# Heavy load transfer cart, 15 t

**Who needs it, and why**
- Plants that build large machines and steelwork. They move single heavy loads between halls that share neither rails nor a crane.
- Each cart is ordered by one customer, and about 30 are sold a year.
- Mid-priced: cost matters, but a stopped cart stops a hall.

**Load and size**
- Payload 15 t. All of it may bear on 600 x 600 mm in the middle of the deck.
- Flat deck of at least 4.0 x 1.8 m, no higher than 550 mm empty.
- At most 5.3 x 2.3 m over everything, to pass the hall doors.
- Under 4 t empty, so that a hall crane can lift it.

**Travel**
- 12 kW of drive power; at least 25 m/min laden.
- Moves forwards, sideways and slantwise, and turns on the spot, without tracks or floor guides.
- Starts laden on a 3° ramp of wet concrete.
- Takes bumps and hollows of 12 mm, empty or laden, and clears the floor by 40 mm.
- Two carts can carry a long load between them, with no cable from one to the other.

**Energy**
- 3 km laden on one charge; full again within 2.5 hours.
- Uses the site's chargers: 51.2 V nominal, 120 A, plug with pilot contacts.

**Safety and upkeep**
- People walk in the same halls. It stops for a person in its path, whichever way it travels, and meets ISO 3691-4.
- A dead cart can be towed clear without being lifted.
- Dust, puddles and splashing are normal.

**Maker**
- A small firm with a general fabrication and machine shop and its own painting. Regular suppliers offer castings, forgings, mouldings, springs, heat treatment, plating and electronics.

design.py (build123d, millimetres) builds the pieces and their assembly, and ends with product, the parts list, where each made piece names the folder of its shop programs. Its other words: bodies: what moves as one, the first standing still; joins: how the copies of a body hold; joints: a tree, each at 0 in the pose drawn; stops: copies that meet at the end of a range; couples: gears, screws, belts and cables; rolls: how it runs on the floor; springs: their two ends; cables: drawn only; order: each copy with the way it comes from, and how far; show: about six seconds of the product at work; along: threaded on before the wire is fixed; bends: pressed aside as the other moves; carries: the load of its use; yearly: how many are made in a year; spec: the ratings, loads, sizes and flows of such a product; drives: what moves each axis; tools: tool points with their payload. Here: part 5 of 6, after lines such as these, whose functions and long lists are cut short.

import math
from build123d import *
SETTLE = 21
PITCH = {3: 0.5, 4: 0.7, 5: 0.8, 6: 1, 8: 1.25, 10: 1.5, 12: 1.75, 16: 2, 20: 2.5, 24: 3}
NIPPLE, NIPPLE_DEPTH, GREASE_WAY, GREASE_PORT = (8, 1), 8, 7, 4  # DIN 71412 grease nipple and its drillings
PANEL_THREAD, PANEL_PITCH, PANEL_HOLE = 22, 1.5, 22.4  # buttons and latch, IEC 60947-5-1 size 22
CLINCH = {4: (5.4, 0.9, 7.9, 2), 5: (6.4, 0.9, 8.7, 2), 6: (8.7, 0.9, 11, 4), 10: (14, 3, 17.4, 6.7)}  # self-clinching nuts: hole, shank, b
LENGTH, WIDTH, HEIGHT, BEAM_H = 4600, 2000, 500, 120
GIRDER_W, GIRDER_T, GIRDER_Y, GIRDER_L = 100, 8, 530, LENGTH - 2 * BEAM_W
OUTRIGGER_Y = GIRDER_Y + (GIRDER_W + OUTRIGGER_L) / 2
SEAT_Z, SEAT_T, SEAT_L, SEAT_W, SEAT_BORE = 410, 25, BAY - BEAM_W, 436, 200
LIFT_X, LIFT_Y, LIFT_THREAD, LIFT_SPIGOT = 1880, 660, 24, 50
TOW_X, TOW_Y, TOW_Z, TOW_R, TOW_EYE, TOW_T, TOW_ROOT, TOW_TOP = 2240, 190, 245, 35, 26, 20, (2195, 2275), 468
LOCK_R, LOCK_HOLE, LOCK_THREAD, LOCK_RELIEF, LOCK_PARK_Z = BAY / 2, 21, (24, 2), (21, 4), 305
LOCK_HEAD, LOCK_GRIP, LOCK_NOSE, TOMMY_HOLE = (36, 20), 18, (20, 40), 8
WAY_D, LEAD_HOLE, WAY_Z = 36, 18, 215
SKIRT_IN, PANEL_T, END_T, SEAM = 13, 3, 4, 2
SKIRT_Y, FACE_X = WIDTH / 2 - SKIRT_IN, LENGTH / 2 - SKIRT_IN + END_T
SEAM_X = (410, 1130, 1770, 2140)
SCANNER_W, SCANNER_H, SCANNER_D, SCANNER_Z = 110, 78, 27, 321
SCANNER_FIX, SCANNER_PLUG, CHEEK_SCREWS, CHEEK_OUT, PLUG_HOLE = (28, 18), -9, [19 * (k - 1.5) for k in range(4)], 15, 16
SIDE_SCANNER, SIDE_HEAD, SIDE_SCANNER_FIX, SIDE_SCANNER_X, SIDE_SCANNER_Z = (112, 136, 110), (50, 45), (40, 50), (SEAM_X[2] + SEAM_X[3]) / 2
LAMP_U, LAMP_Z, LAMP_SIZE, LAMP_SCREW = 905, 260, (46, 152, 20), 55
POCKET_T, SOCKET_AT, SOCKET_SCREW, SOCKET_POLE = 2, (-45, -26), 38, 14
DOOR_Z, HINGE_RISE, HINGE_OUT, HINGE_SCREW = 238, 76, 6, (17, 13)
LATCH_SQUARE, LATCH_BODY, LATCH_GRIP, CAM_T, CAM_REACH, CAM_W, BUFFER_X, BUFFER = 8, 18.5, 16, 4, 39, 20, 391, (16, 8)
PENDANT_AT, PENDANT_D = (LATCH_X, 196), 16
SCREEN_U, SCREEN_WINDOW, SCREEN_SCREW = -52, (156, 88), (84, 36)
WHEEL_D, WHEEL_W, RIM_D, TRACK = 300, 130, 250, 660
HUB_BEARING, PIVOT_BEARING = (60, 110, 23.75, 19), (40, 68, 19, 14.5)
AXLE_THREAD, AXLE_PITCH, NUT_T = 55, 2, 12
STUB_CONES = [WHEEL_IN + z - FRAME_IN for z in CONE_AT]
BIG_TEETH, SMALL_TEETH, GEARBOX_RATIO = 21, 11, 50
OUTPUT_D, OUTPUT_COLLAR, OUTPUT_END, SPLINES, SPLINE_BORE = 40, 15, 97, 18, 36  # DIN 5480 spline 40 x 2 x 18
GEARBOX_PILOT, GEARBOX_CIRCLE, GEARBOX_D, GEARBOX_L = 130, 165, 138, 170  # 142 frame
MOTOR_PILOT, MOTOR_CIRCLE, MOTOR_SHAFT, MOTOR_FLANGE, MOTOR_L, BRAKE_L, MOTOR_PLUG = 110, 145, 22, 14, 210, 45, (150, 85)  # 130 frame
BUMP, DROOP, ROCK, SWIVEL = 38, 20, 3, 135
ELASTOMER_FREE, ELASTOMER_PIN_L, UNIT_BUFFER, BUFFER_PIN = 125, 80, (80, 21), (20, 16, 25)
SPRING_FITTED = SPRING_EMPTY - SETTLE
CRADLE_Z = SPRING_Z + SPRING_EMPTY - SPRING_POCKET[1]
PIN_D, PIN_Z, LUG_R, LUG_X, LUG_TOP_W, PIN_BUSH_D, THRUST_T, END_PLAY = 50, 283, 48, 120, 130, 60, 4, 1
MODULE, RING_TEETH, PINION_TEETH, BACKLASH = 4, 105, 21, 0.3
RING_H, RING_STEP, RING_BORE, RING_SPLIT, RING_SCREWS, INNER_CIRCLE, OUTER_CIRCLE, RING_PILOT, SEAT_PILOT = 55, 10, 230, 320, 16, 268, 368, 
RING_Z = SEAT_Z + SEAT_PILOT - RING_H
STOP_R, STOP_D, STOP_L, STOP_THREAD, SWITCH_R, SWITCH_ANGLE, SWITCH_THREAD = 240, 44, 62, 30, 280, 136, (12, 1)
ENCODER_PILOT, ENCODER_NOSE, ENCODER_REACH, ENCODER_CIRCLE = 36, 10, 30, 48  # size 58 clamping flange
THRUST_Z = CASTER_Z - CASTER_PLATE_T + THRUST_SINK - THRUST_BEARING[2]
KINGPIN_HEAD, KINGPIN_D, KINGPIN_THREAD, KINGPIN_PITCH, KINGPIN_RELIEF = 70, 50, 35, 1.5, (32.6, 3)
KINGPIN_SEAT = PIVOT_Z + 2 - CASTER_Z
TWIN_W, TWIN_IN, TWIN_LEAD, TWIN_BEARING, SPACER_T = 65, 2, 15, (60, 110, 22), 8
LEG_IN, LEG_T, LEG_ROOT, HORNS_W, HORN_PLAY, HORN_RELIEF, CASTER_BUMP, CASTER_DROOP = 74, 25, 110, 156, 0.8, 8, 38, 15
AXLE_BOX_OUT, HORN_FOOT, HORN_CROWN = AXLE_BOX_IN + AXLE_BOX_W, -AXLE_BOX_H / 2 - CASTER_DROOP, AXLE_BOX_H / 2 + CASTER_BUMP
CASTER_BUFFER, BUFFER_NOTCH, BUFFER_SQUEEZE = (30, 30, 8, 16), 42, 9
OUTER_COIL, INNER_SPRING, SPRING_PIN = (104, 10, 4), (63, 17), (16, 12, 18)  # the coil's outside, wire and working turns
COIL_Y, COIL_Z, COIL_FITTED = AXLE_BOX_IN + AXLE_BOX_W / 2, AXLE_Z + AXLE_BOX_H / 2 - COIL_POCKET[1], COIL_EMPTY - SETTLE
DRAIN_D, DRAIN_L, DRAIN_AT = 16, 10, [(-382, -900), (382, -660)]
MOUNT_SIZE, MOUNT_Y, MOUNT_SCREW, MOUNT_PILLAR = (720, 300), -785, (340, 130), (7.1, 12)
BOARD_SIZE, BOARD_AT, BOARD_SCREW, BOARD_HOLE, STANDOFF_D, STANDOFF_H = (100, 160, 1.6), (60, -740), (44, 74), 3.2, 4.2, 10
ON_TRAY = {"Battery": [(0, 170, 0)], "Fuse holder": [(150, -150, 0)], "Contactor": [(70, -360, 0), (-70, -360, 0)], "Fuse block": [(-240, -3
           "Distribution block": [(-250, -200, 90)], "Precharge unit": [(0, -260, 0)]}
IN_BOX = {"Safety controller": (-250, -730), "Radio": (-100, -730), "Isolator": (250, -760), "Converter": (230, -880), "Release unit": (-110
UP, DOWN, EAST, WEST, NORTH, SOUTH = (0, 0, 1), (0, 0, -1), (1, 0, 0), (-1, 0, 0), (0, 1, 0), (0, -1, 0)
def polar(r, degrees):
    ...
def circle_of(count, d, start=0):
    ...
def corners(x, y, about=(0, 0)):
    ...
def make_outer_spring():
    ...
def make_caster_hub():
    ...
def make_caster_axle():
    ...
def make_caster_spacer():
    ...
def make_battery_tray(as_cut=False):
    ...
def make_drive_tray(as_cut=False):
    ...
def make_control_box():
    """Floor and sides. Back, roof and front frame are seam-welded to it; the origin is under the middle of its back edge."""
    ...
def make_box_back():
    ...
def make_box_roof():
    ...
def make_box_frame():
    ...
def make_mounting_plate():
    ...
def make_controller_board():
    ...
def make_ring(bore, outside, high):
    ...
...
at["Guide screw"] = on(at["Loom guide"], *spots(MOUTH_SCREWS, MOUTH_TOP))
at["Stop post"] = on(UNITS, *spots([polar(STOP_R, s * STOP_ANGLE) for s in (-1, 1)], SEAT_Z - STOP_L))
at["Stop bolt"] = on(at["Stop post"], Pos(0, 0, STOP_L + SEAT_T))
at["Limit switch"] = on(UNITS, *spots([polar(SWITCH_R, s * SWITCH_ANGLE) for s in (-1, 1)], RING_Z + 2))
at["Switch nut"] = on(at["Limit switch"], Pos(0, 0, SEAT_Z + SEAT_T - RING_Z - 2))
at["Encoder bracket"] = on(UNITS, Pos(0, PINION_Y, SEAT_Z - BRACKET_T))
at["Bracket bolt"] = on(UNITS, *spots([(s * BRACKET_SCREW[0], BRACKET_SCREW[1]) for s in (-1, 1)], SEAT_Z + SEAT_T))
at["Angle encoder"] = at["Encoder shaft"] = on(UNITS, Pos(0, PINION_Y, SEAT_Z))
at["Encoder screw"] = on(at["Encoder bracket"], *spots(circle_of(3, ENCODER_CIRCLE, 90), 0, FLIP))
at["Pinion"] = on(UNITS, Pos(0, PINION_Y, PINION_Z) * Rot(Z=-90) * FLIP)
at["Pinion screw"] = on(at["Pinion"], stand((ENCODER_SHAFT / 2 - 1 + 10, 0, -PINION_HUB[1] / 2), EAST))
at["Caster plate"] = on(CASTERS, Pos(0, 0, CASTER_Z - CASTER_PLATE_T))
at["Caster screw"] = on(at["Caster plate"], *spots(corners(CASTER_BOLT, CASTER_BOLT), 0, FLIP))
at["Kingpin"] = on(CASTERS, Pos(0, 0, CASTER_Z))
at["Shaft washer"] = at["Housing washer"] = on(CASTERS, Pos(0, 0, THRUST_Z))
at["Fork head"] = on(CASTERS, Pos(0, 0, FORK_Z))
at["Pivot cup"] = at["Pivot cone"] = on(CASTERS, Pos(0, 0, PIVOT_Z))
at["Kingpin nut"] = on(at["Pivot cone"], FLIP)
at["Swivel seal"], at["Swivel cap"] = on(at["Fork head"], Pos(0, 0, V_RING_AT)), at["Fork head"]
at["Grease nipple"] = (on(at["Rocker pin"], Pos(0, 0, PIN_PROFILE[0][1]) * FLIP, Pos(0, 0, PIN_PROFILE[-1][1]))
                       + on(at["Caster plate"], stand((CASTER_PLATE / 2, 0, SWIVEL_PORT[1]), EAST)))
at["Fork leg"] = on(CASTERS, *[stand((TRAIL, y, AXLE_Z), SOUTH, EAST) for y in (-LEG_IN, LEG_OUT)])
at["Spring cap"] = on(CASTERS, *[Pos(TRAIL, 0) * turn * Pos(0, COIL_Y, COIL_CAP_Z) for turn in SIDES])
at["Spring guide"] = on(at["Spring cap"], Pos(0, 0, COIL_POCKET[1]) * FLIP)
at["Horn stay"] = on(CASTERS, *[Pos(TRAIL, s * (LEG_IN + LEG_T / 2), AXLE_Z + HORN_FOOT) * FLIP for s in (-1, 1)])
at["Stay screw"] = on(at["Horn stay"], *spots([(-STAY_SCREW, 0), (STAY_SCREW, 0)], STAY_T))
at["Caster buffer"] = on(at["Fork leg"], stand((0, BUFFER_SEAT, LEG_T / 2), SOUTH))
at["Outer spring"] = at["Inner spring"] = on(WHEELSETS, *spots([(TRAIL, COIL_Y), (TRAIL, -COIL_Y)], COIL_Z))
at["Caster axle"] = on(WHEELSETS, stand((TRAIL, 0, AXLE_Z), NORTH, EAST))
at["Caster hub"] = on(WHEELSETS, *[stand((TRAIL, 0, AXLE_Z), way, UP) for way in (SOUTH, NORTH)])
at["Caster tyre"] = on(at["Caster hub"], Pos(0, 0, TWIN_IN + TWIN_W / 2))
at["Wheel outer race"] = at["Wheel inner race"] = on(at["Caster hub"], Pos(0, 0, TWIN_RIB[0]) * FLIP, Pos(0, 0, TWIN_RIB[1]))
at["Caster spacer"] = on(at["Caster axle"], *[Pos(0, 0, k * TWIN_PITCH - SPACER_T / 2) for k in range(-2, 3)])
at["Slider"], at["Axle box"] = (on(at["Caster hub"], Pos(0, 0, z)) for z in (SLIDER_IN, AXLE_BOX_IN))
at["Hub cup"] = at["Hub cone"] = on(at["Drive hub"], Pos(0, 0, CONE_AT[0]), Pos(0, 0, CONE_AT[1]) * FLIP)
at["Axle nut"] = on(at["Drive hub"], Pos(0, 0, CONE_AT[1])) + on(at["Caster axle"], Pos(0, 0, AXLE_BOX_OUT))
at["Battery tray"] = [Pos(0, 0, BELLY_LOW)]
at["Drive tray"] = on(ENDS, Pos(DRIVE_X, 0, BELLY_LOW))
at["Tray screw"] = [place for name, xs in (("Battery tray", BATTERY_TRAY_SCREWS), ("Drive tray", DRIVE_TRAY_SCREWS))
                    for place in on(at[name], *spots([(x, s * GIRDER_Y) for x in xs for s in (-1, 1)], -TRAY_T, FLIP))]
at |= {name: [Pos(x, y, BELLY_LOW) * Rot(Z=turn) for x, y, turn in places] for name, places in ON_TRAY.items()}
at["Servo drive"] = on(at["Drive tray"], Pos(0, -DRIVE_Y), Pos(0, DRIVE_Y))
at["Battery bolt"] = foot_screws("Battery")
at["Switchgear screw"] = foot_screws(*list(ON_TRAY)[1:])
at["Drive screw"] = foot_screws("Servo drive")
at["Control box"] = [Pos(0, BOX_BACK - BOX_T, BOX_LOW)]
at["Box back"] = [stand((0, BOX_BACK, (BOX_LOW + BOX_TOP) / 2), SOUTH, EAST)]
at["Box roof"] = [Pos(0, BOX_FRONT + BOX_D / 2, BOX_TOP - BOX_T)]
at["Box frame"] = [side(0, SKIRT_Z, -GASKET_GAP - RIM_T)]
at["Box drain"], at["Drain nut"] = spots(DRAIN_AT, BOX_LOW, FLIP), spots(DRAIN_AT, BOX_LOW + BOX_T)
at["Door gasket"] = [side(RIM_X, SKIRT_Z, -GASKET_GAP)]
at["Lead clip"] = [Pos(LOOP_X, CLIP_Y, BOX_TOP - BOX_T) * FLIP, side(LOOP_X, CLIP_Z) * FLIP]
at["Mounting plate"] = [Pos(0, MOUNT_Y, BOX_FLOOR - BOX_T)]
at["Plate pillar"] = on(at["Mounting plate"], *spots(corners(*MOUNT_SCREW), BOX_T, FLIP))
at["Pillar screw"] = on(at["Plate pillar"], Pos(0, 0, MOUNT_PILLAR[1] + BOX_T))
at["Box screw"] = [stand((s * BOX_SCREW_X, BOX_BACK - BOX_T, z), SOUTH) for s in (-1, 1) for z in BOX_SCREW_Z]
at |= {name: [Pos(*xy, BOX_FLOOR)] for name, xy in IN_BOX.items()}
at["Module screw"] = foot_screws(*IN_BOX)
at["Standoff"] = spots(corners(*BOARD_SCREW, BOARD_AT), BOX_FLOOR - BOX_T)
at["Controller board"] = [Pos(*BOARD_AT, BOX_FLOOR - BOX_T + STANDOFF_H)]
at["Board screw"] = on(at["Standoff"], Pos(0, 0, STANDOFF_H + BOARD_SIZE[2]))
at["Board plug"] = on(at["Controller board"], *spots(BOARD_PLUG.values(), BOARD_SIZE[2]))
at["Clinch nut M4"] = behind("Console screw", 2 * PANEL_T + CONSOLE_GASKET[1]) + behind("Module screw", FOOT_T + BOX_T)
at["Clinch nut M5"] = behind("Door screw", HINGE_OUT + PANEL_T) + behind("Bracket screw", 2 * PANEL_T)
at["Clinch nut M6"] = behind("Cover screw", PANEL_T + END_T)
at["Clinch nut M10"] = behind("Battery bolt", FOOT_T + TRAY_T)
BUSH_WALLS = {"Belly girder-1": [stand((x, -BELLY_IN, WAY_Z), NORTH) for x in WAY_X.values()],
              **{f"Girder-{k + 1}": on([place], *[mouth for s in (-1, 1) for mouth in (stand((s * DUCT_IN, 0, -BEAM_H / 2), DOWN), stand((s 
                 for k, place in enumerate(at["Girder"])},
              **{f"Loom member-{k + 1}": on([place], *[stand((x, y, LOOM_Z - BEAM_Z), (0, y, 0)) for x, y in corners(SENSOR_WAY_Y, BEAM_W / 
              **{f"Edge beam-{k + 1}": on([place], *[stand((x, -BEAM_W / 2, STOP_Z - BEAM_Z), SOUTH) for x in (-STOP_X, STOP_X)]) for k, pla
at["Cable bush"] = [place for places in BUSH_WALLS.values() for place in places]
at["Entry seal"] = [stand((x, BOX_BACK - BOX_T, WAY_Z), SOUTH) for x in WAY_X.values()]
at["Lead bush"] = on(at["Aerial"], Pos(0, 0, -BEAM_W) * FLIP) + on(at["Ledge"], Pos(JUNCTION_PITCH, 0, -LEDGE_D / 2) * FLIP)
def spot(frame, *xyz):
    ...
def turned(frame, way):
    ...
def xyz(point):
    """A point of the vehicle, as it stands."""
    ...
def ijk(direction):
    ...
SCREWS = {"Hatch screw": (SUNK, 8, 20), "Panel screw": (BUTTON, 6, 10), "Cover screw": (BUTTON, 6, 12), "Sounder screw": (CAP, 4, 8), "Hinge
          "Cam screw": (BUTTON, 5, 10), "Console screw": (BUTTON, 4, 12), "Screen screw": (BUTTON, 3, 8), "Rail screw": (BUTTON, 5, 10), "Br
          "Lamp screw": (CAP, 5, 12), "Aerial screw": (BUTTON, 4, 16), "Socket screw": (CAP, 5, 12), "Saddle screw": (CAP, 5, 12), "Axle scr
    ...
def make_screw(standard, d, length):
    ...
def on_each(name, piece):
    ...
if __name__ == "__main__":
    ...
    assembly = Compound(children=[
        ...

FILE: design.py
        *on_each("Outer spring", make_outer_spring()),  # Outer spring
        *on_each("Inner spring", make_elastomer_spring(*INNER_SPRING)),  # Inner spring
        *on_each("Caster hub", make_caster_hub()),  # Caster hub
        *on_each("Caster tyre", make_tyre(TWIN_W)),  # Caster tyre
        *on_each("Caster axle", make_caster_axle()),  # Caster axle
        *on_each("Caster spacer", make_caster_spacer()),  # Caster spacer
        *on_each("Wheel outer race", make_ball_race(TWIN_BEARING, True)),  # Wheel outer race
        *on_each("Wheel inner race", make_ball_race(TWIN_BEARING, False)),  # Wheel inner race
        *on_each("Hub cup", make_cup(HUB_BEARING)),  # Hub cup
        *on_each("Hub cone", make_cone(HUB_BEARING)),  # Hub cone
        *on_each("Axle nut", make_lock_nut(AXLE_THREAD, 75)),  # Axle nut
        *on_each("Battery tray", make_battery_tray()),  # Battery tray
        *on_each("Drive tray", make_drive_tray()),  # Drive tray
        *on_each("Tray screw", make_screw(*SCREWS["Tray screw"])),  # Tray screw
        *on_each("Battery", make_battery()),  # Battery
        *on_each("Fuse holder", lidded("Fuse holder")),  # Fuse holder
        *on_each("Contactor", cased("Contactor")),  # Contactor
        *on_each("Fuse block", lidded("Fuse block")),  # Fuse block
        *on_each("Distribution block", lidded("Distribution block")),  # Distribution block
        *on_each("Precharge unit", cased("Precharge unit")),  # Precharge unit
        *on_each("Servo drive", make_servo_drive()),  # Servo drive
        *on_each("Battery bolt", make_screw(*SCREWS["Battery bolt"])),  # Battery bolt
        *on_each("Switchgear screw", make_screw(*SCREWS["Switchgear screw"])),  # Switchgear screw
        *on_each("Drive screw", make_screw(*SCREWS["Drive screw"])),  # Drive screw
        *on_each("Control box", make_control_box()),  # Control box
        *on_each("Box back", make_box_back()),  # Box back
        *on_each("Box roof", make_box_roof()),  # Box roof
        *on_each("Box frame", make_box_frame()),  # Box frame
        *on_each("Box drain", make_box_drain()),  # Box drain
        *on_each("Drain nut", make_drain_nut()),  # Drain nut
        *on_each("Door gasket", make_door_gasket()),  # Door gasket
        *on_each("Lead clip", make_lead_clip()),  # Lead clip
        *on_each("Mounting plate", make_mounting_plate()),  # Mounting plate
        *on_each("Plate pillar", make_ring(5, *MOUNT_PILLAR)),  # Plate pillar
        *on_each("Pillar screw", make_screw(*SCREWS["Pillar screw"])),  # Pillar screw
        *on_each("Box screw", make_screw(*SCREWS["Box screw"])),  # Box screw
        *on_each("Safety controller", cased("Safety controller")),  # Safety controller
        *on_each("Radio", cased("Radio")),  # Radio
        *on_each("Isolator", make_isolator()),  # Isolator
        *on_each("Converter", cased("Converter")),  # Converter
        *on_each("Release unit", cased("Release unit")),  # Release unit
        *on_each("Module screw", make_screw(*SCREWS["Module screw"])),  # Module screw
        *on_each("Standoff", make_ring(3, STANDOFF_D, STANDOFF_H)),  # Standoff
        *on_each("Controller board", make_controller_board()),  # Controller board
        *on_each("Board screw", make_screw(*SCREWS["Board screw"])),  # Board screw
        *on_each("Board plug", make_board_plug()),  # Board plug
        *on_each("Clinch nut M4", make_clinch_nut(4)),  # Clinch nut M4
        *on_each("Clinch nut M5", make_clinch_nut(5)),  # Clinch nut M5
        *on_each("Clinch nut M6", make_clinch_nut(6)),  # Clinch nut M6
        *on_each("Clinch nut M10", make_clinch_nut(10)),  # Clinch nut M10
        *on_each("Cable bush", make_bush(WAY_D)),  # Cable bush
        *on_each("Entry seal", make_entry_seal()),  # Entry seal
        *on_each("Lead bush", make_bush(LEAD_HOLE)),  # Lead bush
    ])


# ---------------------------------------------------------------- Product

S355, S235, C45, ALLOY, STAINLESS, BRONZE = "structural steel S355", "mild steel S235", "steel C45", "alloy steel 42CrMo4", "stainless steel 304", "phosphor bronze"
BLUE, BLACK_PAINT, LIGHT_GREY, SIGNAL_RED = "#0a78d6 paint", "#202124 paint", "#c9cbc8 paint", "#d4304c paint"


def made(material, finish, *names):
    return {name: {"folder": name.lower().replace(" ", "_"), "material": material, "finish": finish} for name in names}


def bought(what, finish, grams, threads=(), material=None):
    return {"bought": what, "finish": finish, "grams": grams} | ({"threads": list(threads)} if threads else {}) | ({"material": material} if material else {})


def thread(d, start, end, pitch=None, male=False):
    return {"male": male, "d": d, "pitch": pitch or PITCH[d], "from": list(start), "to": list(end)}


def tapped(d, points, z0, z1):
    return [thread(d, (*p, z0), (*p, z1)) for p in points]


MOTOR = ("servo motor 48 V 3 kW 3000 rpm 9.55 N m, 130 frame, with 16 N m spring brake, self-returning hand release, brake monitor contact, safety encoder"
         " and PUR torsion leads for 180 degrees a metre, IP65")
GEARBOX = "planetary gearbox 50:1, 142 frame, splined shaft, 650 N m rated, 1040 N m in starts and stops"
RING = "four-point slewing ring bearing 428 x 230 x 55, outside teeth module 4 x 105, sealed"
ENCODER, HINGE, LATCH = "multiturn absolute safety encoder 58 mm, CANopen and SSI, PL d, 24 V, IP67", "surface hinge 64 x 48, 180 degrees", "quarter-turn latch with wing knob, M22"
TYRE = "press-on polyurethane tyre 300 x {} on a 250 steel band, 95 Shore A, {} t"
PANEL_STUD = [thread(PANEL_THREAD, (0, 0, 0), (0, 0, -40), PANEL_PITCH, True)]

pieces = {
    **made(S355, BLUE, "Deck plate", "Battery hatch", "Bay hatch", "Edge beam", "Front beam", "Rear beam", "Girder", "Belly girder", "Cross member", "Loom member", "Outrigger",
           "Unit seat", "Caster seat", "Lifting boss", "Tow lug", "Hatch rib", "Stringer", "Seat rib"),
    **made(S235, BLUE, "Skirt post", "Hinge post", "Middle panel", "Long panel", "Caster panel", "Short panel", "Sounder panel", "Scanner panel", "Grille", "Hinge panel", "Door", "Front skirt", "Rear skirt",
           "Ledge", "Ledge cap", "End cover", "Door rib", "Door stile"),
    **made(STAINLESS, BLUE, "Loom conduit"),
    **made(S355, BLACK_PAINT, "Floor plate", "Side plate", "Frame wall", "Cradle plate", "Cradle lug", "Turntable", "Turntable lug", "Caster plate", "Fork head", "Fork leg",
           "Spring cap", "Horn stay", "Axle box", "Bearing block", "Bearing plate", "Tiller lug"),
    **made(S235, BLACK_PAINT, "Scanner bracket", "Chain guard", "Sprocket hood"),
    **made(S235, SIGNAL_RED, "Charge frame", "Charge pocket"),
    **made(S235, LIGHT_GREY, "Battery tray", "Drive tray", "Control box", "Box back", "Box roof", "Box frame", "Mounting plate"),
    **made(S235, "zinc steel", "Latch cam", "Guide cap", "Keeper", "Encoder bracket"),
    **made(C45, BLACK_PAINT, "Drive hub", "Caster hub", "Hub cap", "Guide sleeve"),
    **made(C45, "blackened steel", "Wheel sprocket", "Motor sprocket"),
    **made(C45, "zinc steel", "Stop post", "Pinion", "End washer"),
    **made(ALLOY, "zinc steel", "Lock pin"),
    **made(C45, "chrome", "Guide post"),
    **made(C45, "steel", "Caster spacer"),
    **made(ALLOY, "steel", "Stub axle", "Rocker pin", "Kingpin", "Caster axle"),
    **made(BRONZE, "bronze", "Slider", "Rocker bush"),
    **made("acetal (POM)", "black plastic", "Loom guide"),
    **made(STAINLESS, "stainless steel", "Console frame"),
    **made(STAINLESS, "#34363c paint", "Console pan"),
    **made("aluminium 6063-T6", "aluminium", "Edge rail"),
    **made("spring steel", BLACK_PAINT, "Spring", "Outer spring"),
    **made("foam", "black rubber", "Console gasket"),
    **made("FR4", "green", "Controller board"),
    **{name: {"bought": f"{standard} M{d}x{length}", "finish": "zinc steel"} for name, (standard, d, length) in SCREWS.items()},
    "Gearbox washer": {"bought": "ISO7089 M10"},
    "Plate washer": {"bought": "ISO7089 M10"},
    "Ring dowel": {"bought": "ISO2338 10x30"},
    "Plate pillar": {"bought": "STANDOFF M5x12"},
    "Jack nut": {"bought": "ISO4035 M12"},
    "Hatch plug": {"bought": "ISO4026 M12x12"},
    **{f"Clinch nut M{d}": {"bought": f"CLINCH M{d}"} for d in (4, 5, 6)},
    "Clinch nut M10": bought("self-clinching nut M10", "zinc steel", 10, [thread(10, (0, 0, -CLINCH[10][1]), (0, 0, CLINCH[10][3]))], "steel"),
    "Switch nut": {"bought": "ISO4035 M12x1"},
    "Pinion screw": {"bought": "ISO4026 M5x10"},
    "Standoff": {"bought": "STANDOFF M3x10"},
    "Lifting plug": bought("threaded blanking plug M24 x 25, hexagon socket", "zinc steel", 75, [thread(LIFT_THREAD, (0, 0, 0), (0, 0, -25), male=True)], "steel"),
    "Axle nut": bought("self-locking bearing nut GUK M55 x 2", "zinc steel", 170, [thread(AXLE_THREAD, (0, 0, 0), (0, 0, NUT_T), AXLE_PITCH)], "steel"),
    "Kingpin nut": bought("self-locking bearing nut GUK M35 x 1.5", "zinc steel", 90, [thread(KINGPIN_THREAD, (0, 0, 0), (0, 0, NUT_T), KINGPIN_PITCH)], "steel"),
    "Panel nut": bought("panel nut M22 x 1.5", "zinc steel", 10, [thread(PANEL_THREAD, (0, 0, 0), (0, 0, 6), PANEL_PITCH)], "steel"),
    "Socket nut": bought("panel nut M16 x 1.5", "zinc steel", 6, [thread(PENDANT_D, (0, 0, 0), (0, 0, 5), PANEL_PITCH)], "steel"),
    "Grease nipple": bought("grease nipple DIN 71412 A M8 x 1", "zinc steel", 4, [thread(NIPPLE[0], (0, 0, 0), (0, 0, -5.5), NIPPLE[1], True)], "steel"),
    "Guide bush": bought("PTFE-lined dry bush ISO 3547 40 x 44 x 20", "bronze", 40, material="steel"),
    "Outboard outer race": bought("sealed ball bearing 6010-2RS C3", "steel", 120),
    "Outboard inner race": bought("sealed ball bearing 6010-2RS C3", "steel", 140),
    "Wheel outer race": bought("sealed ball bearing 6212-2RS", "steel", 360),
    "Wheel inner race": bought("sealed ball bearing 6212-2RS", "steel", 420),
    "Hub cup": bought("tapered roller bearing 30212", "steel", 300),
    "Hub cone": bought("tapered roller bearing 30212", "steel", 600),
    "Pivot cup": bought("tapered roller bearing 32008", "steel", 90),
    "Pivot cone": bought("tapered roller bearing 32008", "steel", 180),
    "Shaft washer": bought("thrust ball bearing 51130", "steel", 750),
    "Housing washer": bought("thrust ball bearing 51130", "steel", 1450),
    "Hub seal": bought("radial lip seal DIN 3760 70 x 90 x 10 NBR", "black rubber", 40, material="rubber NBR"),
    "Wiper": bought("wiper seal 40 x 47 x 4 NBR", "black rubber", 5, material="rubber NBR"),
    "Swivel seal": bought("V-ring seal VL-200 NBR", "black rubber", 25, material="rubber NBR"),
    "Swivel cap": bought("sealing end cap 72 x 7 NBR", "black rubber", 30, material="rubber NBR"),
    "Caster buffer": bought("polyurethane rubber buffer {} x {} with M{} stud, 90 Shore A".format(*CASTER_BUFFER), "#d9a520 rubber", 40,
                            [thread(CASTER_BUFFER[2], (0, 0, 0), (0, 0, -CASTER_BUFFER[3]), male=True)], "rubber"),
    **{name: bought(f"polyurethane rubber spring ISO 10069-1 {d} x {bore} x {ELASTOMER_FREE}, 90 Shore A, {force} kN at {SETTLE} mm", "#d9a520 rubber", grams, material="rubber")
       for name, (d, bore), force, grams in (("Unit buffer", UNIT_BUFFER, 19, 700), ("Inner spring", INNER_SPRING, 11.5, 430))},
    **{name: bought(f"guide pin ISO 10069-2 {d} x {ELASTOMER_PIN_L} with M{stud} stud", "zinc steel", grams, [thread(stud, (0, 0, 0), (0, 0, -length), male=True)], "steel")
       for name, (d, stud, length), grams in (("Buffer pin", BUFFER_PIN, 230), ("Spring guide", SPRING_PIN, 140))},
    "Drive tyre": bought(TYRE.format(WHEEL_W, 5), "#f2b00c plastic", 7000, material="polyurethane"),
    "Caster tyre": bought(TYRE.format(TWIN_W, 2.5), "#6e1a22 plastic", 3500, material="polyurethane"),
    "Inner ring": bought(RING, "steel", 13500, tapped(12, circle_of(RING_SCREWS, INNER_CIRCLE), RING_H, RING_H - 30)),
    "Outer ring": bought(RING, "steel", 18500, tapped(12, circle_of(RING_SCREWS, OUTER_CIRCLE, 180 / RING_SCREWS), 0, RING_H - RING_STEP)),
    "Chain": bought("duplex roller chain ISO 606 16B-2, 38 links", "blackened steel", 5200, material="steel"),
    "Gearbox housing": bought(GEARBOX, "steel", 11000, tapped(10, circle_of(4, GEARBOX_CIRCLE, 45), 0, -20) + tapped(8, circle_of(4, MOTOR_CIRCLE, 45), -GEARBOX_L, 22 - GEARBOX_L)),
    "Gearbox output": bought(GEARBOX, "steel", 4500, tapped(12, [(0, 0)], OUTPUT_END, OUTPUT_END - 28)),
    "Gearbox input": bought(GEARBOX, "steel", 2000),
    "Motor stator": bought(MOTOR, "aluminium", 9000),
    "Motor rotor": bought(MOTOR, "steel", 4000),
    "Motor brake": bought(MOTOR, "#2b2c30 paint", 2350),
    "Motor encoder": bought(MOTOR, "aluminium", 350),
    "Angle encoder": bought(ENCODER, "aluminium", 280, tapped(4, circle_of(3, ENCODER_CIRCLE, 90), 0, 8)),
    "Encoder shaft": bought(ENCODER, "stainless steel", 40),
    "Limit switch": bought("inductive limit switch M12 x 1, 24 V, 4 mm range", "chrome", 40, [thread(SWITCH_THREAD[0], (0, 0, 0), (0, 0, 84), SWITCH_THREAD[1], True)]),
    "Battery": bought("LiFePO4 battery 51.2 V 230 Ah in a sealed steel case, with BMS protection and thermistors, 600 A peak, charging terminals behind a 160 A fuse and a relay", "#3a3d42 paint", 112000),
    "Fuse holder": bought("fuse holder with 315 A 80 V DC fuse, in a case with lid and glands, IP65", "black plastic", 500),
    "Isolator": bought("battery isolator switch 400 A 80 V DC, with a tap fused 15 A", "#b3261e plastic", 900),
    "Contactor": bought("DC contactor 400 A 80 V, 24 V coil, with mirror contact, IP67", "black plastic", 650),
    "Precharge unit": bought("precharge relay with 22 ohm 100 W resistor and 5 A fuse, 24 V coil", "aluminium", 220),
    "Fuse block": bought("fuse block 400 A, one in and four out, each with an 80 A 80 V fuse, in a case with lid and glands, IP65", "grey plastic", 650),
    "Distribution block": bought("distribution block 400 A, one in and five out, in a case with lid and glands, IP65", "grey plastic", 600),
    "Servo drive": bought("servo drive 48 V 80 A, 160 A peak, CANopen, with brake output, terminals for an outside brake supply, encoder output and safe torque off, IP65", "#26282c paint", 1500),
    "Converter": bought("isolated DC-DC converter 48 V to 24 V 350 W, fused", "aluminium", 750),
    "Release unit": bought("brake release unit: key selector, two force-guided relays in series, and fused inlet for an outside 24 V 6 A supply", "grey plastic", 300),
    "Safety controller": bought("safety controller 24 V with terminals, dual-channel inputs, six encoder inputs for safe speed and position, and contactor outputs", "#e6c619 plastic", 900),
    "Radio": bought("industrial Wi-Fi client and remote receiver 24 V 6 W, with dual-channel stop relays, PL d", "#5a6068 paint", 600),
    "Junction box": bought("M12 junction box, eight ports and trunk, IP67", "#2b2c30 plastic", 420),
    "Scanner": bought("safety laser scanner 24 V 4 W, 3 m protective field, PL d, IP67", "#17181c plastic", 350,
                      [thread(4, (s * (SCANNER_W / 2 - PANEL_T), v, CHEEK_OUT), (s * (SCANNER_W / 2 - PANEL_T - 9), v, CHEEK_OUT)) for s in (-1, 1) for v in CHEEK_SCREWS]),
    "Side scanner": bought("safety laser scanner 24 V 7 W, 5.5 m protective field, PL d, IP65", "#17181c plastic", 1200, tapped(5, corners(*SIDE_SCANNER_FIX), 0, 12)),
    "Lamp": bought("LED warning lamp 24 V 3 W, smoked lens, IP67", "#151a28 plastic", 160, tapped(5, [(0, -LAMP_SCREW), (0, LAMP_SCREW)], 0, 10)),
    "Aerial": bought("flat Wi-Fi aerial 2.4 and 5 GHz", "#4a4f5a plastic", 50),
    "Safety edge": bought("rubber safety contact edge 36 x 44, 8.2 kohm", "#26242a rubber", 1700, material="rubber EPDM"),
    "Stop button": bought("emergency stop button 22 mm, latching, two break contacts, M12 plug, IP65", "#d0201c plastic", 70, PANEL_STUD),
    "Push button": bought("push button 22 mm 24 V, M12 plug, IP65", "#9aa0a6 plastic", 45, PANEL_STUD),
    "Key switch": bought("key switch 22 mm 24 V, M12 plug, IP65", "chrome", 60, PANEL_STUD),
    "Pendant socket": bought("capped M12 panel socket for the hand remote", "black plastic", 20, [thread(PENDANT_D, (0, 0, 0), (0, 0, -14), PANEL_PITCH, True)]),
    "Touchscreen": bought("7 inch touchscreen 24 V 6 W with a button input and a serial port, IP65 front", "#1c2230 plastic", 480, tapped(3, corners(*SCREEN_SCREW), 0, -8)),
    "Charge socket": bought("charging socket 160 A 80 V with pilot contacts and dust flap", "#d8c3a0 plastic", 380, tapped(5, [(-SOCKET_SCREW, 0), (SOCKET_SCREW, 0)], 0, 12)),
    "Sounder": bought("voice sounder 24 V 10 W", "black plastic", 300),
    "Board plug": bought("3.5 mm four-pole header with keyed screw plug", "#3f9b4f plastic", 5),
    "Cable bush": bought("beaded rubber grommet for a 36 mm hole", "black rubber", 5, material="rubber EPDM"),
    "Lead bush": bought("beaded rubber grommet for an 18 mm hole", "black rubber", 2, material="rubber EPDM"),
    "Loom clamp": bought("two-part cable clamp with rubber liner, for a bundle of 30 x 16", "black plastic", 35, material="PP"),
    "Conduit bush": bought("push-in nylon end bush for 48.3 x 2 conduit", "black plastic", 10, material="PA6"),
    "Box drain": bought("drain and breather plug M16 x 1.5, IP66", "black plastic", 5, [thread(DRAIN_D, (0, 0, 0), (0, 0, -DRAIN_L), PANEL_PITCH, True)], "PA6"),
    "Drain nut": bought("slotted panel nut M16 x 1.5", "zinc steel", 10, [thread(DRAIN_D, (0, 0, 0), (0, 0, 7), PANEL_PITCH)], "steel"),
    "Door buffer": bought("self-adhesive domed rubber buffer 16 x 8", "black rubber", 1.5, material="rubber EPDM"),
    "Door gasket": bought("self-adhesive hollow foam seal 10 x 8, closed-cell EPDM, 100 N a metre at 30%", "black rubber", 35, material="foam"),
    "Entry seal": bought("membrane grommet for a 36 mm hole, IP65", "black rubber", 7, material="rubber EPDM"),
    "Lead clip": bought("self-adhesive flat cable clamp 30 x 5", "black plastic", 5, material="PA6"),
    "Hinge leaf": bought(HINGE, "black paint", 55, material="zinc"),
    "Door leaf": bought(HINGE, "black paint", 50, material="zinc"),
    "Latch housing": bought(LATCH, "black paint", 60, [thread(PANEL_THREAD, (0, 0, 0), (0, 0, -LATCH_BODY), PANEL_PITCH, True)], "zinc"),
    "Latch spindle": bought(LATCH, "black paint", 60, tapped(5, [(0, 0)], -PANEL_T - LATCH_GRIP - CAM_T + 0.2, 12 - PANEL_T - LATCH_GRIP - CAM_T), "zinc"),
}
pieces["Unit seat"]["threads"] = [thread(SWITCH_THREAD[0], (*p, 0), (*p, SEAT_T), SWITCH_THREAD[1]) for p in (polar(SWITCH_R, s * SWITCH_ANGLE) for s in (-1, 1))]
pieces["Lock pin"]["threads"] = [thread(LOCK_THREAD[0], (0, 0, -LOCK_GRIP), (0, 0, -LOCK_RELIEF[1]), LOCK_THREAD[1], True)]
pieces["Tow lug"]["threads"] = [thread(LOCK_THREAD[0], (0, LOCK_PARK_Z - TOW_Z, 0), (0, LOCK_PARK_Z - TOW_Z, TOW_T), LOCK_THREAD[1])]
pieces["Stub axle"]["threads"] = [thread(AXLE_THREAD, (0, 0, STUB_CONES[1] + 17), (0, 0, STUB_CONES[1] + 2), AXLE_PITCH, True)]
pieces["Caster axle"]["threads"] = [thread(AXLE_THREAD, (0, 0, AXLE_BOX_OUT + 17), (0, 0, AXLE_BOX_OUT + 2), AXLE_PITCH, True)]
pieces["Kingpin"]["threads"] = [thread(KINGPIN_THREAD, (0, 0, KINGPIN_SEAT - 17), (0, 0, KINGPIN_SEAT - 3), KINGPIN_PITCH, True)]


def one(name, k=0):
    return f"{name}-{k + 1}"

def every(*names):
    return [one(name, k) for name in names for k in range(len(at[name]))]


def share(k, of, *names):
    """The copies of these pieces that belong to the k-th of so many like assemblies."""
    return [one(name, i) for name in names for i in range(k * len(at[name]) // of, (k + 1) * len(at[name]) // of)]


def place_of(copy):
    name, _, number = copy.rpartition("-")
    return at[name][int(number) - 1]


def nearest(copy, others, count=1):
    return sorted(others, key=lambda other: (place_of(other).position - place_of(copy).position).length)[:count]


def joined(how, copies, others, count=1):
    return [[copy, other, how] for copy in copies for other in nearest(copy, others, count)]


def put(copies, way=UP, travel=70):
    """Steps that bring these copies in from a direction given in each piece's own axes."""
    steps = {}
    for copy in copies:
        steps.setdefault(turned(place_of(copy), way), []).append(copy)
    return [{"put": some, "from": ijk(direction), "travel": travel} for direction, some in steps.items()]


def first(*copies):
    return [{"put": list(copies)}]


def group(name, steps, frame=Location(), *path, **more):
    """Built aside, then brought in along the reverse of this path."""
    moves = [Vector(turned(frame, move)) for move in path]
    way = {"path": [ijk(move) for move in moves]} if len(moves) > 1 else {"from": ijk(moves[0].normalized()), "travel": round(moves[0].length)} if moves else {}
    return [{"group": name, "steps": steps}, {"put": [f"@{name}"], **way, **more}]


def together(copies, way=UP, travel=70):
    return [{"put": copies, "from": ijk(turned(place_of(copies[0]), way)), "travel": travel}]


def bush_way(bush):
    """Out of its hole, and then up through a hatch, down past the skirt, or over the modules and through the doorway."""
    place = place_of(bush).position
    outboard = abs(place.X) > SEAM_X[2] or abs(place.Y) > OUTRIGGER_Y
    away = [(0, 0, -430)] if outboard else [(0, 0, 340)] if abs(place.Y) < GIRDER_Y else [(0, 0, 100), (0, -460, 0)]
    return [ijk(move) for move in (turned(place_of(bush), (0, 0, 16)), *away)]


END_BEAMS, END_SKIRTS, MEMBERS = every("Front beam", "Rear beam"), every("Front skirt", "Rear skirt"), every("Cross member", "Loom member")
CORNER_POSTS = [post for post in every("Skirt post") if abs(place_of(post).position.X) > SEAM_X[2] + 1]
CLINCHED = {"Door-1": every("Clinch nut M4")[:8] + every("Clinch nut M5")[:4], "Mounting plate-1": every("Clinch nut M4")[8:], "Battery tray-1": every("Clinch nut M10"),
            **{cover: share(k + 1, 3, "Clinch nut M5") for k, cover in enumerate(every("End cover"))},
            **{skirt: [nut for nut in every("Clinch nut M6") if nearest(nut, END_SKIRTS) == [skirt]] for skirt in END_SKIRTS}}


def with_nuts(sheet):
    return [*first(sheet), *put(CLINCHED[sheet], UP, 12)]


bodies = {"frame": ["Deck plate-1"],
          "door": every("Door", "Door rib", "Door stile", "Door leaf", "Door screw", "Latch housing", "Pendant socket", "Socket nut", "Console frame", "Console screw", "Console pan", "Touchscreen", "Screen screw",
                        "Console gasket", "Key switch", "Push button") + every("Panel nut")[:5] + [one("Stop button", 4), "Lead clip-2"] + CLINCHED["Door-1"],
          "latch": every("Latch spindle", "Latch cam", "Cam screw")}
joints = [{"name": "door", "type": "hinge", "on": "frame", "moves": "door", "at": xyz(HINGES[0].position), "axis": DOWN, "range": [0, 180], "after": {"latch": 90}},
          {"name": "latch", "type": "hinge", "on": "door", "moves": "latch", "at": xyz(at["Latch housing"][0].position), "axis": ijk(SOUTH), "range": [0, 90], "holds_by": ["Latch cam-1", "Door buffer-1"]}]
stops = [{"joint": "door", "at": 0, "between": ["Door-1", "Door gasket-1"]}, {"joint": "door", "at": 180, "between": ["Door leaf-1", "Hinge leaf-1"]},
         *[{"joint": "latch", "at": a, "between": ["Latch spindle-1", "Latch housing-1"]} for a in (0, 90)]]
couples, springs, drives, wheels = [], [], [], []

# All welds are MAG, but for the control box, the door's stitched ribs, the console, the conduits and the charging pocket, which are TIG. A fork is welded in a jig, with a spacer between its horns.
# Bearings, rocker bushes, chains and horns are greased, and hub caps and hatches bedded in sealant; neither is drawn
joins = [*joined("weld", every("Edge beam", "Girder"), END_BEAMS, 2), *joined("weld", every("Belly girder"), every("Girder")), *joined("weld", MEMBERS, every("Girder"), 2),
         *joined("weld", every("Outrigger", "Caster seat"), every("Girder")), *joined("weld", every("Outrigger", "Caster seat", "Skirt post", "Hinge post"), every("Edge beam")),
         *joined("weld", every("Unit seat"), MEMBERS, 2), *joined("weld", every("Caster seat"), every("Outrigger"), 2),
         *joined("weld", every("Edge beam", "Girder", "Lifting boss") + END_BEAMS, every("Deck plate")), *joined("weld", END_SKIRTS, END_BEAMS), *joined("weld", every("Tow lug"), END_BEAMS),
         *joined("weld", every("Loom conduit"), every("Loom member")), *joined("press", every("Conduit bush"), every("Loom conduit")),
         *joined("weld", every("Door rib", "Door stile"), every("Door")), *joined("weld", every("Door stile"), every("Door rib"), 2),
         *joined("weld", every("Hatch rib"), every("Battery hatch")), *joined("weld", every("Stringer", "Seat rib"), MEMBERS, 2), *joined("weld", every("Seat rib"), every("Unit seat")),
         *joined("weld", every("Box back", "Box roof", "Box frame"), every("Control box")), *joined("weld", every("Box back", "Box frame"), every("Box roof")),
         *joined("weld", CORNER_POSTS + every("Ledge"), END_SKIRTS), *joined("weld", every("Ledge cap"), every("Ledge")),
         ["Grille-1", "Sounder panel-1", "weld"], ["Charge pocket-1", "Charge frame-1", "weld"], ["Console pan-1", "Console frame-1", "weld"],
         *joined("weld", every("Side plate", "Frame wall"), every("Floor plate")), *joined("weld", every("Frame wall"), every("Side plate"), 2),
         *joined("weld", every("Cradle lug"), every("Cradle plate")), *joined("weld", every("Turntable lug", "Tiller lug"), every("Turntable")), *joined("weld", every("Fork leg"), every("Fork head")),
         *joined("weld", every("Spring cap"), every("Fork leg")), *[[nut, sheet, "press"] for sheet, nuts in CLINCHED.items() for nut in nuts],
         *joined("glue", every("Door buffer", "Door gasket"), every("Box frame")), ["Lead clip-1", "Box roof-1", "glue"], ["Lead clip-2", "Door-1", "glue"],
         *joined("press", every("Guide bush", "Wiper"), every("Guide sleeve")), *joined("press", every("Rocker bush"), every("Cradle lug")), *joined("press", every("Kingpin"), every("Caster plate")),
         *[[copy, hub, "press"] for k, hub in enumerate(every("Caster hub")) for copy in share(k, 8, "Caster tyre", "Wheel outer race")],
         *joined("press", every("Outboard inner race"), every("Motor sprocket")), *joined("press", every("Ring dowel"), every("Inner ring")),
         *joined("press", every("Drive tyre", "Hub cup"), every("Drive hub")), *joined("press", every("Hub seal"), every("Wheel sprocket")),
         *joined("press", every("Pivot cup", "Swivel seal", "Swivel cap"), every("Fork head")), *joined("press", every("Standoff", "Plate pillar"), every("Mounting plate")),
         *joined("press", every("Entry seal"), every("Box back")), *joined("rests", every("Unit buffer"), every("Floor plate")),
         *[[bush, wall, "press"] for bush, wall in zip(every("Cable bush"), [wall for wall, places in BUSH_WALLS.items() for _ in places])],
         *joined("press", every("Lead bush")[:2], every("Front beam")), *joined("press", every("Lead bush")[2:], every("Ledge")),
         *joined("snap", every("Safety edge"), every("Edge rail")), *joined("solder", every("Board plug"), every("Controller board"))]

order = group("frame", [
    *first(*every("Girder")), *put(every("Belly girder"), DOWN, 220), *put(every("Loom member"), UP, 130), *put(every("Loom conduit"), WEST, 110),
    *put(every("Cross member", "Outrigger"), UP, 130), *put(every("Unit seat"), UP, 90), *put(every("Caster seat"), UP, 90), *put(every("Stringer"), UP, 110), *put(every("Seat rib"), NORTH),
    *put(END_BEAMS, NORTH, 100), *put(every("Edge beam"), NORTH, 100), *put(every("Skirt post", "Hinge post"), WEST, 50), *put(every("Tow lug"), SOUTH, 120),
    *[step for name, skirt in zip(END_NAMES, END_SKIRTS) for step in group(f"{name} skirt", with_nuts(skirt), place_of(skirt), (0, 0, 170))],
    *put(every("Ledge"), UP, 90), *put(every("Ledge cap")),
    *group("deck", [*first("Deck plate-1"), *put(every("Lifting boss"), DOWN)], Location(), (0, 0, 80))])

for k, (name, unit) in enumerate(zip(END_NAMES, UNITS)):
    mine = lambda *names: share(k, 2, *names)
    bodies[f"{name} turntable"] = (mine("Turntable", "Turntable lug", "Tiller lug", "Outer ring", "Turntable screw", "Rocker pin", "Keeper", "Keeper screw")
                                   + share(k, 4, "Loom clamp", "Clamp screw", "Grease nipple"))
    bodies[f"{name} cradle"] = mine("Cradle plate", "Cradle lug", "Rocker bush", "Guide sleeve", "Sleeve screw", "Guide bush", "Wiper")
    bodies[f"{name} wheel frame"] = (mine("Floor plate", "Side plate", "Frame wall", "Stub axle", "Axle screw", "Gearbox housing", "Gearbox washer", "Gearbox bolt", "Motor stator", "Motor brake",
                                          "Motor encoder", "Motor screw", "Jack bolt", "Jack nut", "Chain", "Chain guard", "Sprocket hood", "Guard screw", "Guide post", "Post bolt", "Guide cap",
                                          "Cap bolt", "Spring", "Unit buffer", "Buffer pin", "Hub cone", "Bearing block", "Bearing plate", "Outboard outer race", "Plate washer", "Plate screw")
                                     + share(k, 4, "Axle nut"))
    bodies[f"{name} pinion"] = mine("Pinion", "Pinion screw", "Encoder shaft")
    # Rocker and suspension follow the ground and the load.
    joints += [{"name": f"{name} swivel", "type": "hinge", "on": "frame", "moves": f"{name} turntable", "at": xyz(spot(unit, 0, 0, RING_Z + RING_H / 2)), "axis": UP, "range": [-SWIVEL, SWIVEL]},
               {"name": f"{name} rocker", "type": "hinge", "on": f"{name} turntable", "moves": f"{name} cradle", "at": xyz(spot(unit, 0, 0, PIN_Z)), "axis": ijk(EAST), "range": [-ROCK, ROCK], "holds_by": "load"},
               {"name": f"{name} suspension", "type": "slide", "on": f"{name} cradle", "moves": f"{name} wheel frame", "at": xyz(spot(unit, 0, 0, CRADLE_Z)), "axis": UP,
                "range": [-DROOP - SETTLE, BUMP - SETTLE], "holds_by": "load"},
               {"name": f"{name} encoder", "type": "hinge", "on": "frame", "moves": f"{name} pinion", "at": xyz(at["Pinion"][k].position), "axis": UP}]
    stops += [*[{"joint": f"{name} swivel", "at": a, "between": [one("Turntable", k), post]} for a, post in zip((-SWIVEL, SWIVEL), mine("Stop post"))],
              *[{"joint": f"{name} rocker", "at": a, "between": [one("Cradle lug", 2 * k), one("Turntable", k)]} for a in (-ROCK, ROCK)],
              {"joint": f"{name} suspension", "at": BUMP - SETTLE, "between": [one("Floor plate", k), one("Guide sleeve", 4 * k)]},
              {"joint": f"{name} suspension", "at": -DROOP - SETTLE, "between": [one("Guide cap", 4 * k), one("Guide sleeve", 4 * k)]}]
    couples.append({"follows": f"{name} encoder", "drive": f"{name} swivel", "ratio": -RING_TEETH / PINION_TEETH, "between": [one("Pinion", k), one("Outer ring", k)]})
    springs += [{"copy": copy, "from": [f"{name} wheel frame", xyz(place_of(copy).position)], "to": [f"{name} cradle", xyz(spot(place_of(copy), 0, 0, SPRING_FITTED))]} for copy in mine("Spring")]

    steps = group(f"{name} wheel frame", [*first(*mine("Floor plate")), *put(mine("Side plate"), DOWN), *put(mine("Frame wall"), NORTH, 200)])
    steps += [step for w in (2 * k, 2 * k + 1) for step in group(f"{WHEEL_NAMES[w]} jack", [*first(one("Jack bolt", w)), *put([one("Jack nut", w)], DOWN, 50)], HALVES[w], (-50, 0, 0))]
    for w in (2 * k, 2 * k + 1):
        wheel, half = WHEEL_NAMES[w], HALVES[w]
        own = lambda *names: share(w, 4, *names)
        cups, cones = own("Hub cup"), own("Hub cone")
        bodies[f"{wheel} wheel"] = own("Drive hub", "Drive tyre", "Hub cap", "Cap screw", "Wheel sprocket", "Sprocket screw", "Hub seal") + cups
        bodies[f"{wheel} output"] = own("Gearbox output", "Motor sprocket", "Outboard inner race", "End washer", "End bolt")
        bodies[f"{wheel} rotor"] = own("Motor rotor", "Gearbox input")
        joints += [{"name": f"{wheel} {part}", "type": "hinge", "on": f"{name} wheel frame", "moves": f"{wheel} {part}", "at": xyz(at[piece][w].position), "axis": ijk(NORTH)}
                   for part, piece in (("wheel", "Drive tyre"), ("output", "Gearbox output"), ("rotor", "Motor rotor"))]
        couples += [{"follows": f"{wheel} output", "drive": f"{wheel} wheel", "ratio": BIG_TEETH / SMALL_TEETH, "between": own("Motor sprocket", "Wheel sprocket"), "belt": one("Chain", w)},
                    {"follows": f"{wheel} rotor", "drive": f"{wheel} output", "ratio": GEARBOX_RATIO, "between": own("Gearbox input", "Gearbox output"), "unit": True}]
        # 9.55 N m at 3000 rpm through 95.5:1 at 85%, about twice that at the drive's peak current: 31.4 rpm, 30 m/min
        drives.append({"joint": f"{wheel} wheel", "by": own("Motor stator", "Motor rotor"), "rated": 775, "peak": 1500, "speed": 188, "brake": True})
        wheels.append([f"{wheel} wheel", one("Drive tyre", w)])
        steps += [{"put": own("Stub axle"), "path": [ijk(turned(half, (0, -245, 0))), [0, 0, 200]]}, *put(own("Axle screw")), *put(own("Sprocket hood"), WEST, 140),
                  *group(f"{wheel} wheel", [*first(*own("Drive hub")), *put(own("Drive tyre"), DOWN, 140), *together([cups[0], cones[0]], DOWN), *together([cups[1], cones[1]], DOWN),
                                            *group(f"{wheel} sprocket", [*first(*own("Wheel sprocket")), *put(own("Hub seal"))], half, (0, -60, 0)), *put(own("Sprocket screw"))], half, (0, 190, 0)),
                  *put([one("Axle nut", w)]), *put(own("Hub cap")), *put(own("Cap screw")),
                  *group(f"{wheel} geared motor", [*first(*own("Gearbox housing", "Gearbox output", "Gearbox input")),
                                                   *together(own("Motor stator", "Motor rotor", "Motor brake", "Motor encoder"), DOWN), *put(own("Motor screw"))], half, (-3, 0, 0), (0, -100, 0), (-200, 0, 0)),
                  *put(own("Gearbox washer")), *put(own("Gearbox bolt")),
                  *group(f"{wheel} motor sprocket", [*first(*own("Motor sprocket")), *together(own("Outboard outer race", "Outboard inner race"))], half, (0, 100, 0)),
                  {"put": own("Chain"), "in_place": "wound"},  # laid round both sprockets and closed by its connecting link
                  *put(own("Bearing block"), EAST, 100), *put(own("Bearing plate"), UP, 60),
                  *put(own("Plate washer")), *put(own("Plate screw"), UP, 130), *put(own("End washer")), *put(own("End bolt")),
                  *put(own("Chain guard"), WEST, 340), *put(own("Guard screw"))]
    sleeves = [step for s in range(4 * k, 4 * k + 4)
               for step in group(f"sleeve {s + 1}", [*first(one("Guide sleeve", s)), *put(share(s, 8, "Guide bush")), *put(share(s, 8, "Wiper"))], unit, (0, 0, -100))]
    # The posts float in their seats, and are bolted only with the cradle pressed down over them, so that its bushes line them up.
    steps += [*put(mine("Buffer pin"), UP, 170), *put(mine("Unit buffer"), UP, 170), *put(mine("Guide post"), UP, 170), *put(mine("Spring"), UP, 170),
              *group(f"{name} cradle", [*first(*mine("Cradle plate")), *put(mine("Cradle lug"), NORTH), *sleeves, *put(mine("Sleeve screw")), *put(mine("Rocker bush"))], unit, (0, 0, 200)),
              *put(mine("Post bolt")), *put(mine("Guide cap")), *put(mine("Cap bolt")),
              *group(f"{name} turntable", [*first(*mine("Turntable")), *put(mine("Turntable lug", "Tiller lug"), SOUTH),
                                           *group(f"{name} slewing ring", [*first(*mine("Inner ring", "Outer ring")), *put(mine("Ring dowel"))], unit, (0, 0, 70)),  # pressed with the inner ring on the anvil
                                           *put(mine("Turntable screw")), *put(share(k, 4, "Loom clamp"), DOWN), *put(share(k, 4, "Clamp screw"))], unit, (0, 0, 120)),
              *group(f"{name} rocker pin", [*first(*mine("Rocker pin")), *put(share(k, 4, "Grease nipple"))], unit, (-340, 0, 0)),
              *put(mine("Keeper"), EAST, 450), *put(mine("Keeper screw"))]
    order += [*put(mine("Stop post"), DOWN), *put(mine("Stop bolt")), *group(f"{name} unit", steps, unit, (0, 0, -400)), *put(mine("Seat screw"), UP, 100),
              *put(mine("Loom guide", "Limit switch"), UP, 170), *put(mine("Guide screw", "Switch nut")),
              *group(f"{name} encoder", [*first(*mine("Encoder bracket")), *together(mine("Angle encoder", "Encoder shaft")), *put(mine("Encoder screw")), *put(mine("Pinion")),
                                         *put(mine("Pinion screw"))], unit, (0, 50, 0), (0, 0, 150)), *put(mine("Bracket bolt"))]

for k, (name, caster) in enumerate(zip(CASTER_NAMES, CASTERS)):
    own = lambda *names: share(k, 4, *names)
    nut, spacers, axle = one("Axle nut", 4 + k), own("Caster spacer"), xyz(at["Caster axle"][k].position)
    bodies[f"{name} fork"] = own("Fork head", "Fork leg", "Spring cap", "Spring guide", "Horn stay", "Stay screw", "Housing washer", "Pivot cup", "Swivel seal", "Swivel cap", "Caster buffer")
    bodies[f"{name} axle"] = own("Caster axle", "Slider", "Axle box", "Caster spacer", "Wheel inner race", "Outer spring", "Inner spring") + [nut]
    joints += [{"name": f"{name} caster", "type": "hinge", "on": "frame", "moves": f"{name} fork", "at": xyz(spot(caster, 0, 0, THRUST_Z)), "axis": UP},
               {"name": f"{name} caster spring", "type": "slide", "on": f"{name} fork", "moves": f"{name} axle", "at": axle, "axis": UP,
                "range": [-CASTER_DROOP - SETTLE, CASTER_BUMP - SETTLE], "holds_by": "load"}]
    stops += [{"joint": f"{name} caster spring", "at": a - SETTLE, "between": [one("Slider", 2 * k), one(stop, 2 * k)]} for a, stop in ((-CASTER_DROOP, "Horn stay"), (CASTER_BUMP, "Fork leg"))]
    springs += [{"copy": copy, "from": [f"{name} axle", xyz(place_of(copy).position)], "to": [f"{name} fork", xyz(spot(place_of(copy), 0, 0, COIL_FITTED))]} for copy in own("Outer spring", "Inner spring")]
    twins = []
    for t, way in enumerate((-1, 1)):
        wheel, twin = f"{name} caster wheel {t + 1}", lambda *names: share(2 * k + t, 8, *names)
        bodies[wheel] = twin("Caster hub", "Caster tyre", "Wheel outer race")
        joints.append({"name": wheel, "type": "hinge", "on": f"{name} axle", "moves": wheel, "at": xyz(at["Caster tyre"][2 * k + t].position), "axis": ijk(NORTH)})
        wheels.append([wheel, *twin("Caster tyre")])
        inner, outer = ([*races] for races in zip(twin("Wheel outer race"), twin("Wheel inner race")))
        twins += [*group(wheel, [*first(*twin("Caster hub")), *put(twin("Caster tyre"), DOWN), *together(inner), *put([spacers[2 + way]], (0, 0, way)), *together(outer)], caster, (0, 80 * way, 0)),
                  *put([spacers[2 + 2 * way]], (0, 0, way))]
    order += [*group(f"{name} caster plate", [*first(*own("Caster plate")), *put(own("Kingpin"), UP, 110), *put([one("Grease nipple", 4 + k)])], caster, (0, 0, -100)), *put(own("Caster screw")),
              *group(f"{name} fork", [*first(*own("Fork head")), *put(own("Fork leg"), SOUTH), *put(own("Spring cap"), NORTH), *together(own("Pivot cup", "Pivot cone"), DOWN, 280),
                                      *together(own("Housing washer", "Shaft washer")), *put(own("Swivel seal")), *put(own("Caster buffer", "Spring guide"), UP, 170)], caster, (0, 0, -120)),
              *put(own("Kingpin nut"), UP, 270), *put(own("Swivel cap"), DOWN, 270),
              *group(f"{name} wheelset", [*first(spacers[2]), *twins, *put(own("Slider")), *put(own("Axle box")), *put(own("Caster axle"), DOWN, 470), *put([nut], UP, 30),
                                          *put(own("Outer spring"), UP, 130), *put(own("Inner spring"), UP, 130)], caster, (0, 0, -260)),
              *put(own("Horn stay")), *put(own("Stay screw"))]

order += [*group("battery tray", [*with_nuts("Battery tray-1"), *put(every(*ON_TRAY)), *put(every("Battery bolt", "Switchgear screw"))], Location(), (0, 0, -320)),
          *[step for k, name in enumerate(END_NAMES) for step in group(f"{name} drive tray", [*first(one("Drive tray", k)), *put(share(k, 2, "Servo drive")), *put(share(k, 2, "Drive screw"))], Location(), (0, 0, -120))],
          *put(every("Tray screw")),
          *group("control box", [*first("Control box-1"), *put(["Box back-1"], DOWN), *put(["Box frame-1"]), *put(["Box roof-1"]), *put(every("Box drain")),
                                 *[{"put": [nut], "path": [ijk(move) for move in ((0, 0, 80), (-x, 0, 0), (0, -400, 0))]} for nut, (x, _) in zip(every("Drain nut"), DRAIN_AT)],
                                 *group("mounting plate", [*with_nuts("Mounting plate-1"), *put(every("Standoff", "Plate pillar"), DOWN), *put(every(*IN_BOX), UP, 140), *put(every("Module screw")),
                                                           *group("controller", [*first("Controller board-1"), *put(every("Board plug"))], Location(), (0, 0, 140)), *put(every("Board screw"))],
                                        Location(), (0, 0, 16), (0, -400, 0)), *put(every("Pillar screw"))], Location(), (0, -440, 0)),
          *put(every("Box screw")), *put(every("Stop button")[:4]), *put(every("Panel nut")[5:], UP, 85), *[{"put": [bush], "path": bush_way(bush)} for bush in every("Cable bush", "Entry seal", "Lead bush")],

          *[{"put": [box], "path": [ijk(turned(end, move)) for move in ((0, 0, -20), (-90, 0, 0), (0, 0, -330))]} for box, end in zip(every("Junction box"), ENDS)],
          *put(every("Saddle screw", "Lock pin")), *put(every("Conduit bush"), UP, 22), *put(every("Loom clamp")[4:], DOWN),
          *[{"put": [screw], "path": [ijk(turned(place_of(screw), (0, 0, 55))), [0, 0, 150]]} for screw in every("Clamp screw")[8:]],
          *put(every("Lamp", "Aerial", "Edge rail")), *put(every("Lamp screw", "Aerial screw", "Rail screw")), *put(every("Safety edge")),
          *group("charging recess", [*first("Charge frame-1"), *put(["Charge pocket-1"], DOWN), *put(["Charge socket-1"], UP, 120), *put(every("Socket screw"))], at["Charge frame"][0], (0, 0, 160)),
          *[step for k, name in enumerate(END_NAMES) for step in group(f"{name} cover", [*with_nuts(one("End cover", k)), *put([one("Scanner bracket", k)]), *put(share(k, 2, "Bracket screw")),
                                                                                       *put([one("Scanner", k)]), *put(share(k, 2, "Cheek screw"))], at["End cover"][k], (0, 0, 100))],
          *put(every("Cover screw")),
          *group("sounder panel", [*first("Sounder panel-1"), *put(["Grille-1"], DOWN), *put(["Sounder-1"]), *put(every("Sounder screw"))], Location(), (0, -100, 0)),
          *[step for k, panel_copy in enumerate(every("Scanner panel"))
            for step in group(f"side scanner {k + 1}", [*first(panel_copy), *put([one("Side scanner", k)]), *put(share(k, 2, "Side scanner screw"))], at["Scanner panel"][k], (0, 0, 100))],
          *put(every("Middle panel", "Long panel", "Caster panel", "Short panel", "Hinge panel")), *put(every("Panel screw")),
          *put(["Door gasket-1"]), *[{"put": [copy], "path": [ijk(away), ijk((0, -200, 0))]} for copy, away in (("Door buffer-1", (-40, 2, 0)), ("Lead clip-1", (0, 0, -30)))],
          *group("door", [*first("Door-1"), *put(every("Door rib")), *put(["Door stile-1"]), *put(CLINCHED["Door-1"], UP, 30), *put(["Lead clip-2", "Console gasket-1"]),
                          *group("console", [*first("Console frame-1"), *put(["Console pan-1"], DOWN), *put(["Touchscreen-1"], DOWN), *put(every("Screen screw")),
                                             *put([one("Stop button", 4), *every("Key switch", "Push button")], UP, 100), *put(every("Panel nut")[:4])], Location(), (0, -100, 0)),
                          *put(every("Console screw", "Pendant socket")), *together(every("Latch housing", "Latch spindle")), *put([one("Panel nut", 4), "Socket nut-1"]),
                          *[step for k in (0, 1) for step in together([one("Hinge leaf", k), one("Door leaf", k)])], *put(every("Door screw")),
                          *put(["Latch cam-1"], DOWN, 10), *put(["Cam screw-1"], UP, 12)], Location(), (-20, 0, 0), (0, -120, 0),
                 turn={"at": xyz((SEAM_X[0], -SKIRT_Y, DOOR_Z)), "axis": UP, "angle": 3}),  # the cam is hooked behind the frame, then the hinge side is swung in
          *put(every("Hinge screw")),
          *group("battery hatch", [*first("Battery hatch-1"), *put(every("Hatch rib"), DOWN)], Location(), (0, 0, 100)),
          *put(every("Bay hatch", "Lifting plug")), *put(every("Hatch screw", "Hatch plug"))]


def swing(degrees):
    """Both units swung for sideways or slanting travel, with the casters following."""
    return {f"{name} swivel": degrees for name in END_NAMES} | {f"{name} caster": degrees for name in CASTER_NAMES}


product = {
    "name": "15 t trackless transfer cart",
    "yearly": 30,
    "pieces": pieces,
    "bodies": bodies,
    "joins": joins,
    "joints": joints,
    "stops": stops,
    "couples": couples,
    "springs": springs,
    "bends": [["Door buffer-1", "Latch cam-1"], ["Door gasket-1", "Door-1"], *[[*pair] for pair in zip(every("Unit buffer", "Caster buffer"), every("Cradle plate", "Slider"))]],
    "drives": drives,
    "tools": [{"on": "Battery hatch-1", "at": xyz((0, 0, HEIGHT)), "payload_kg": 15000}],
    "rolls": {"along": ijk(WEST), "wheels": wheels},
    "carries": [{"on": every("Deck plate", "Battery hatch", "Bay hatch"), "newtons": 147000}],
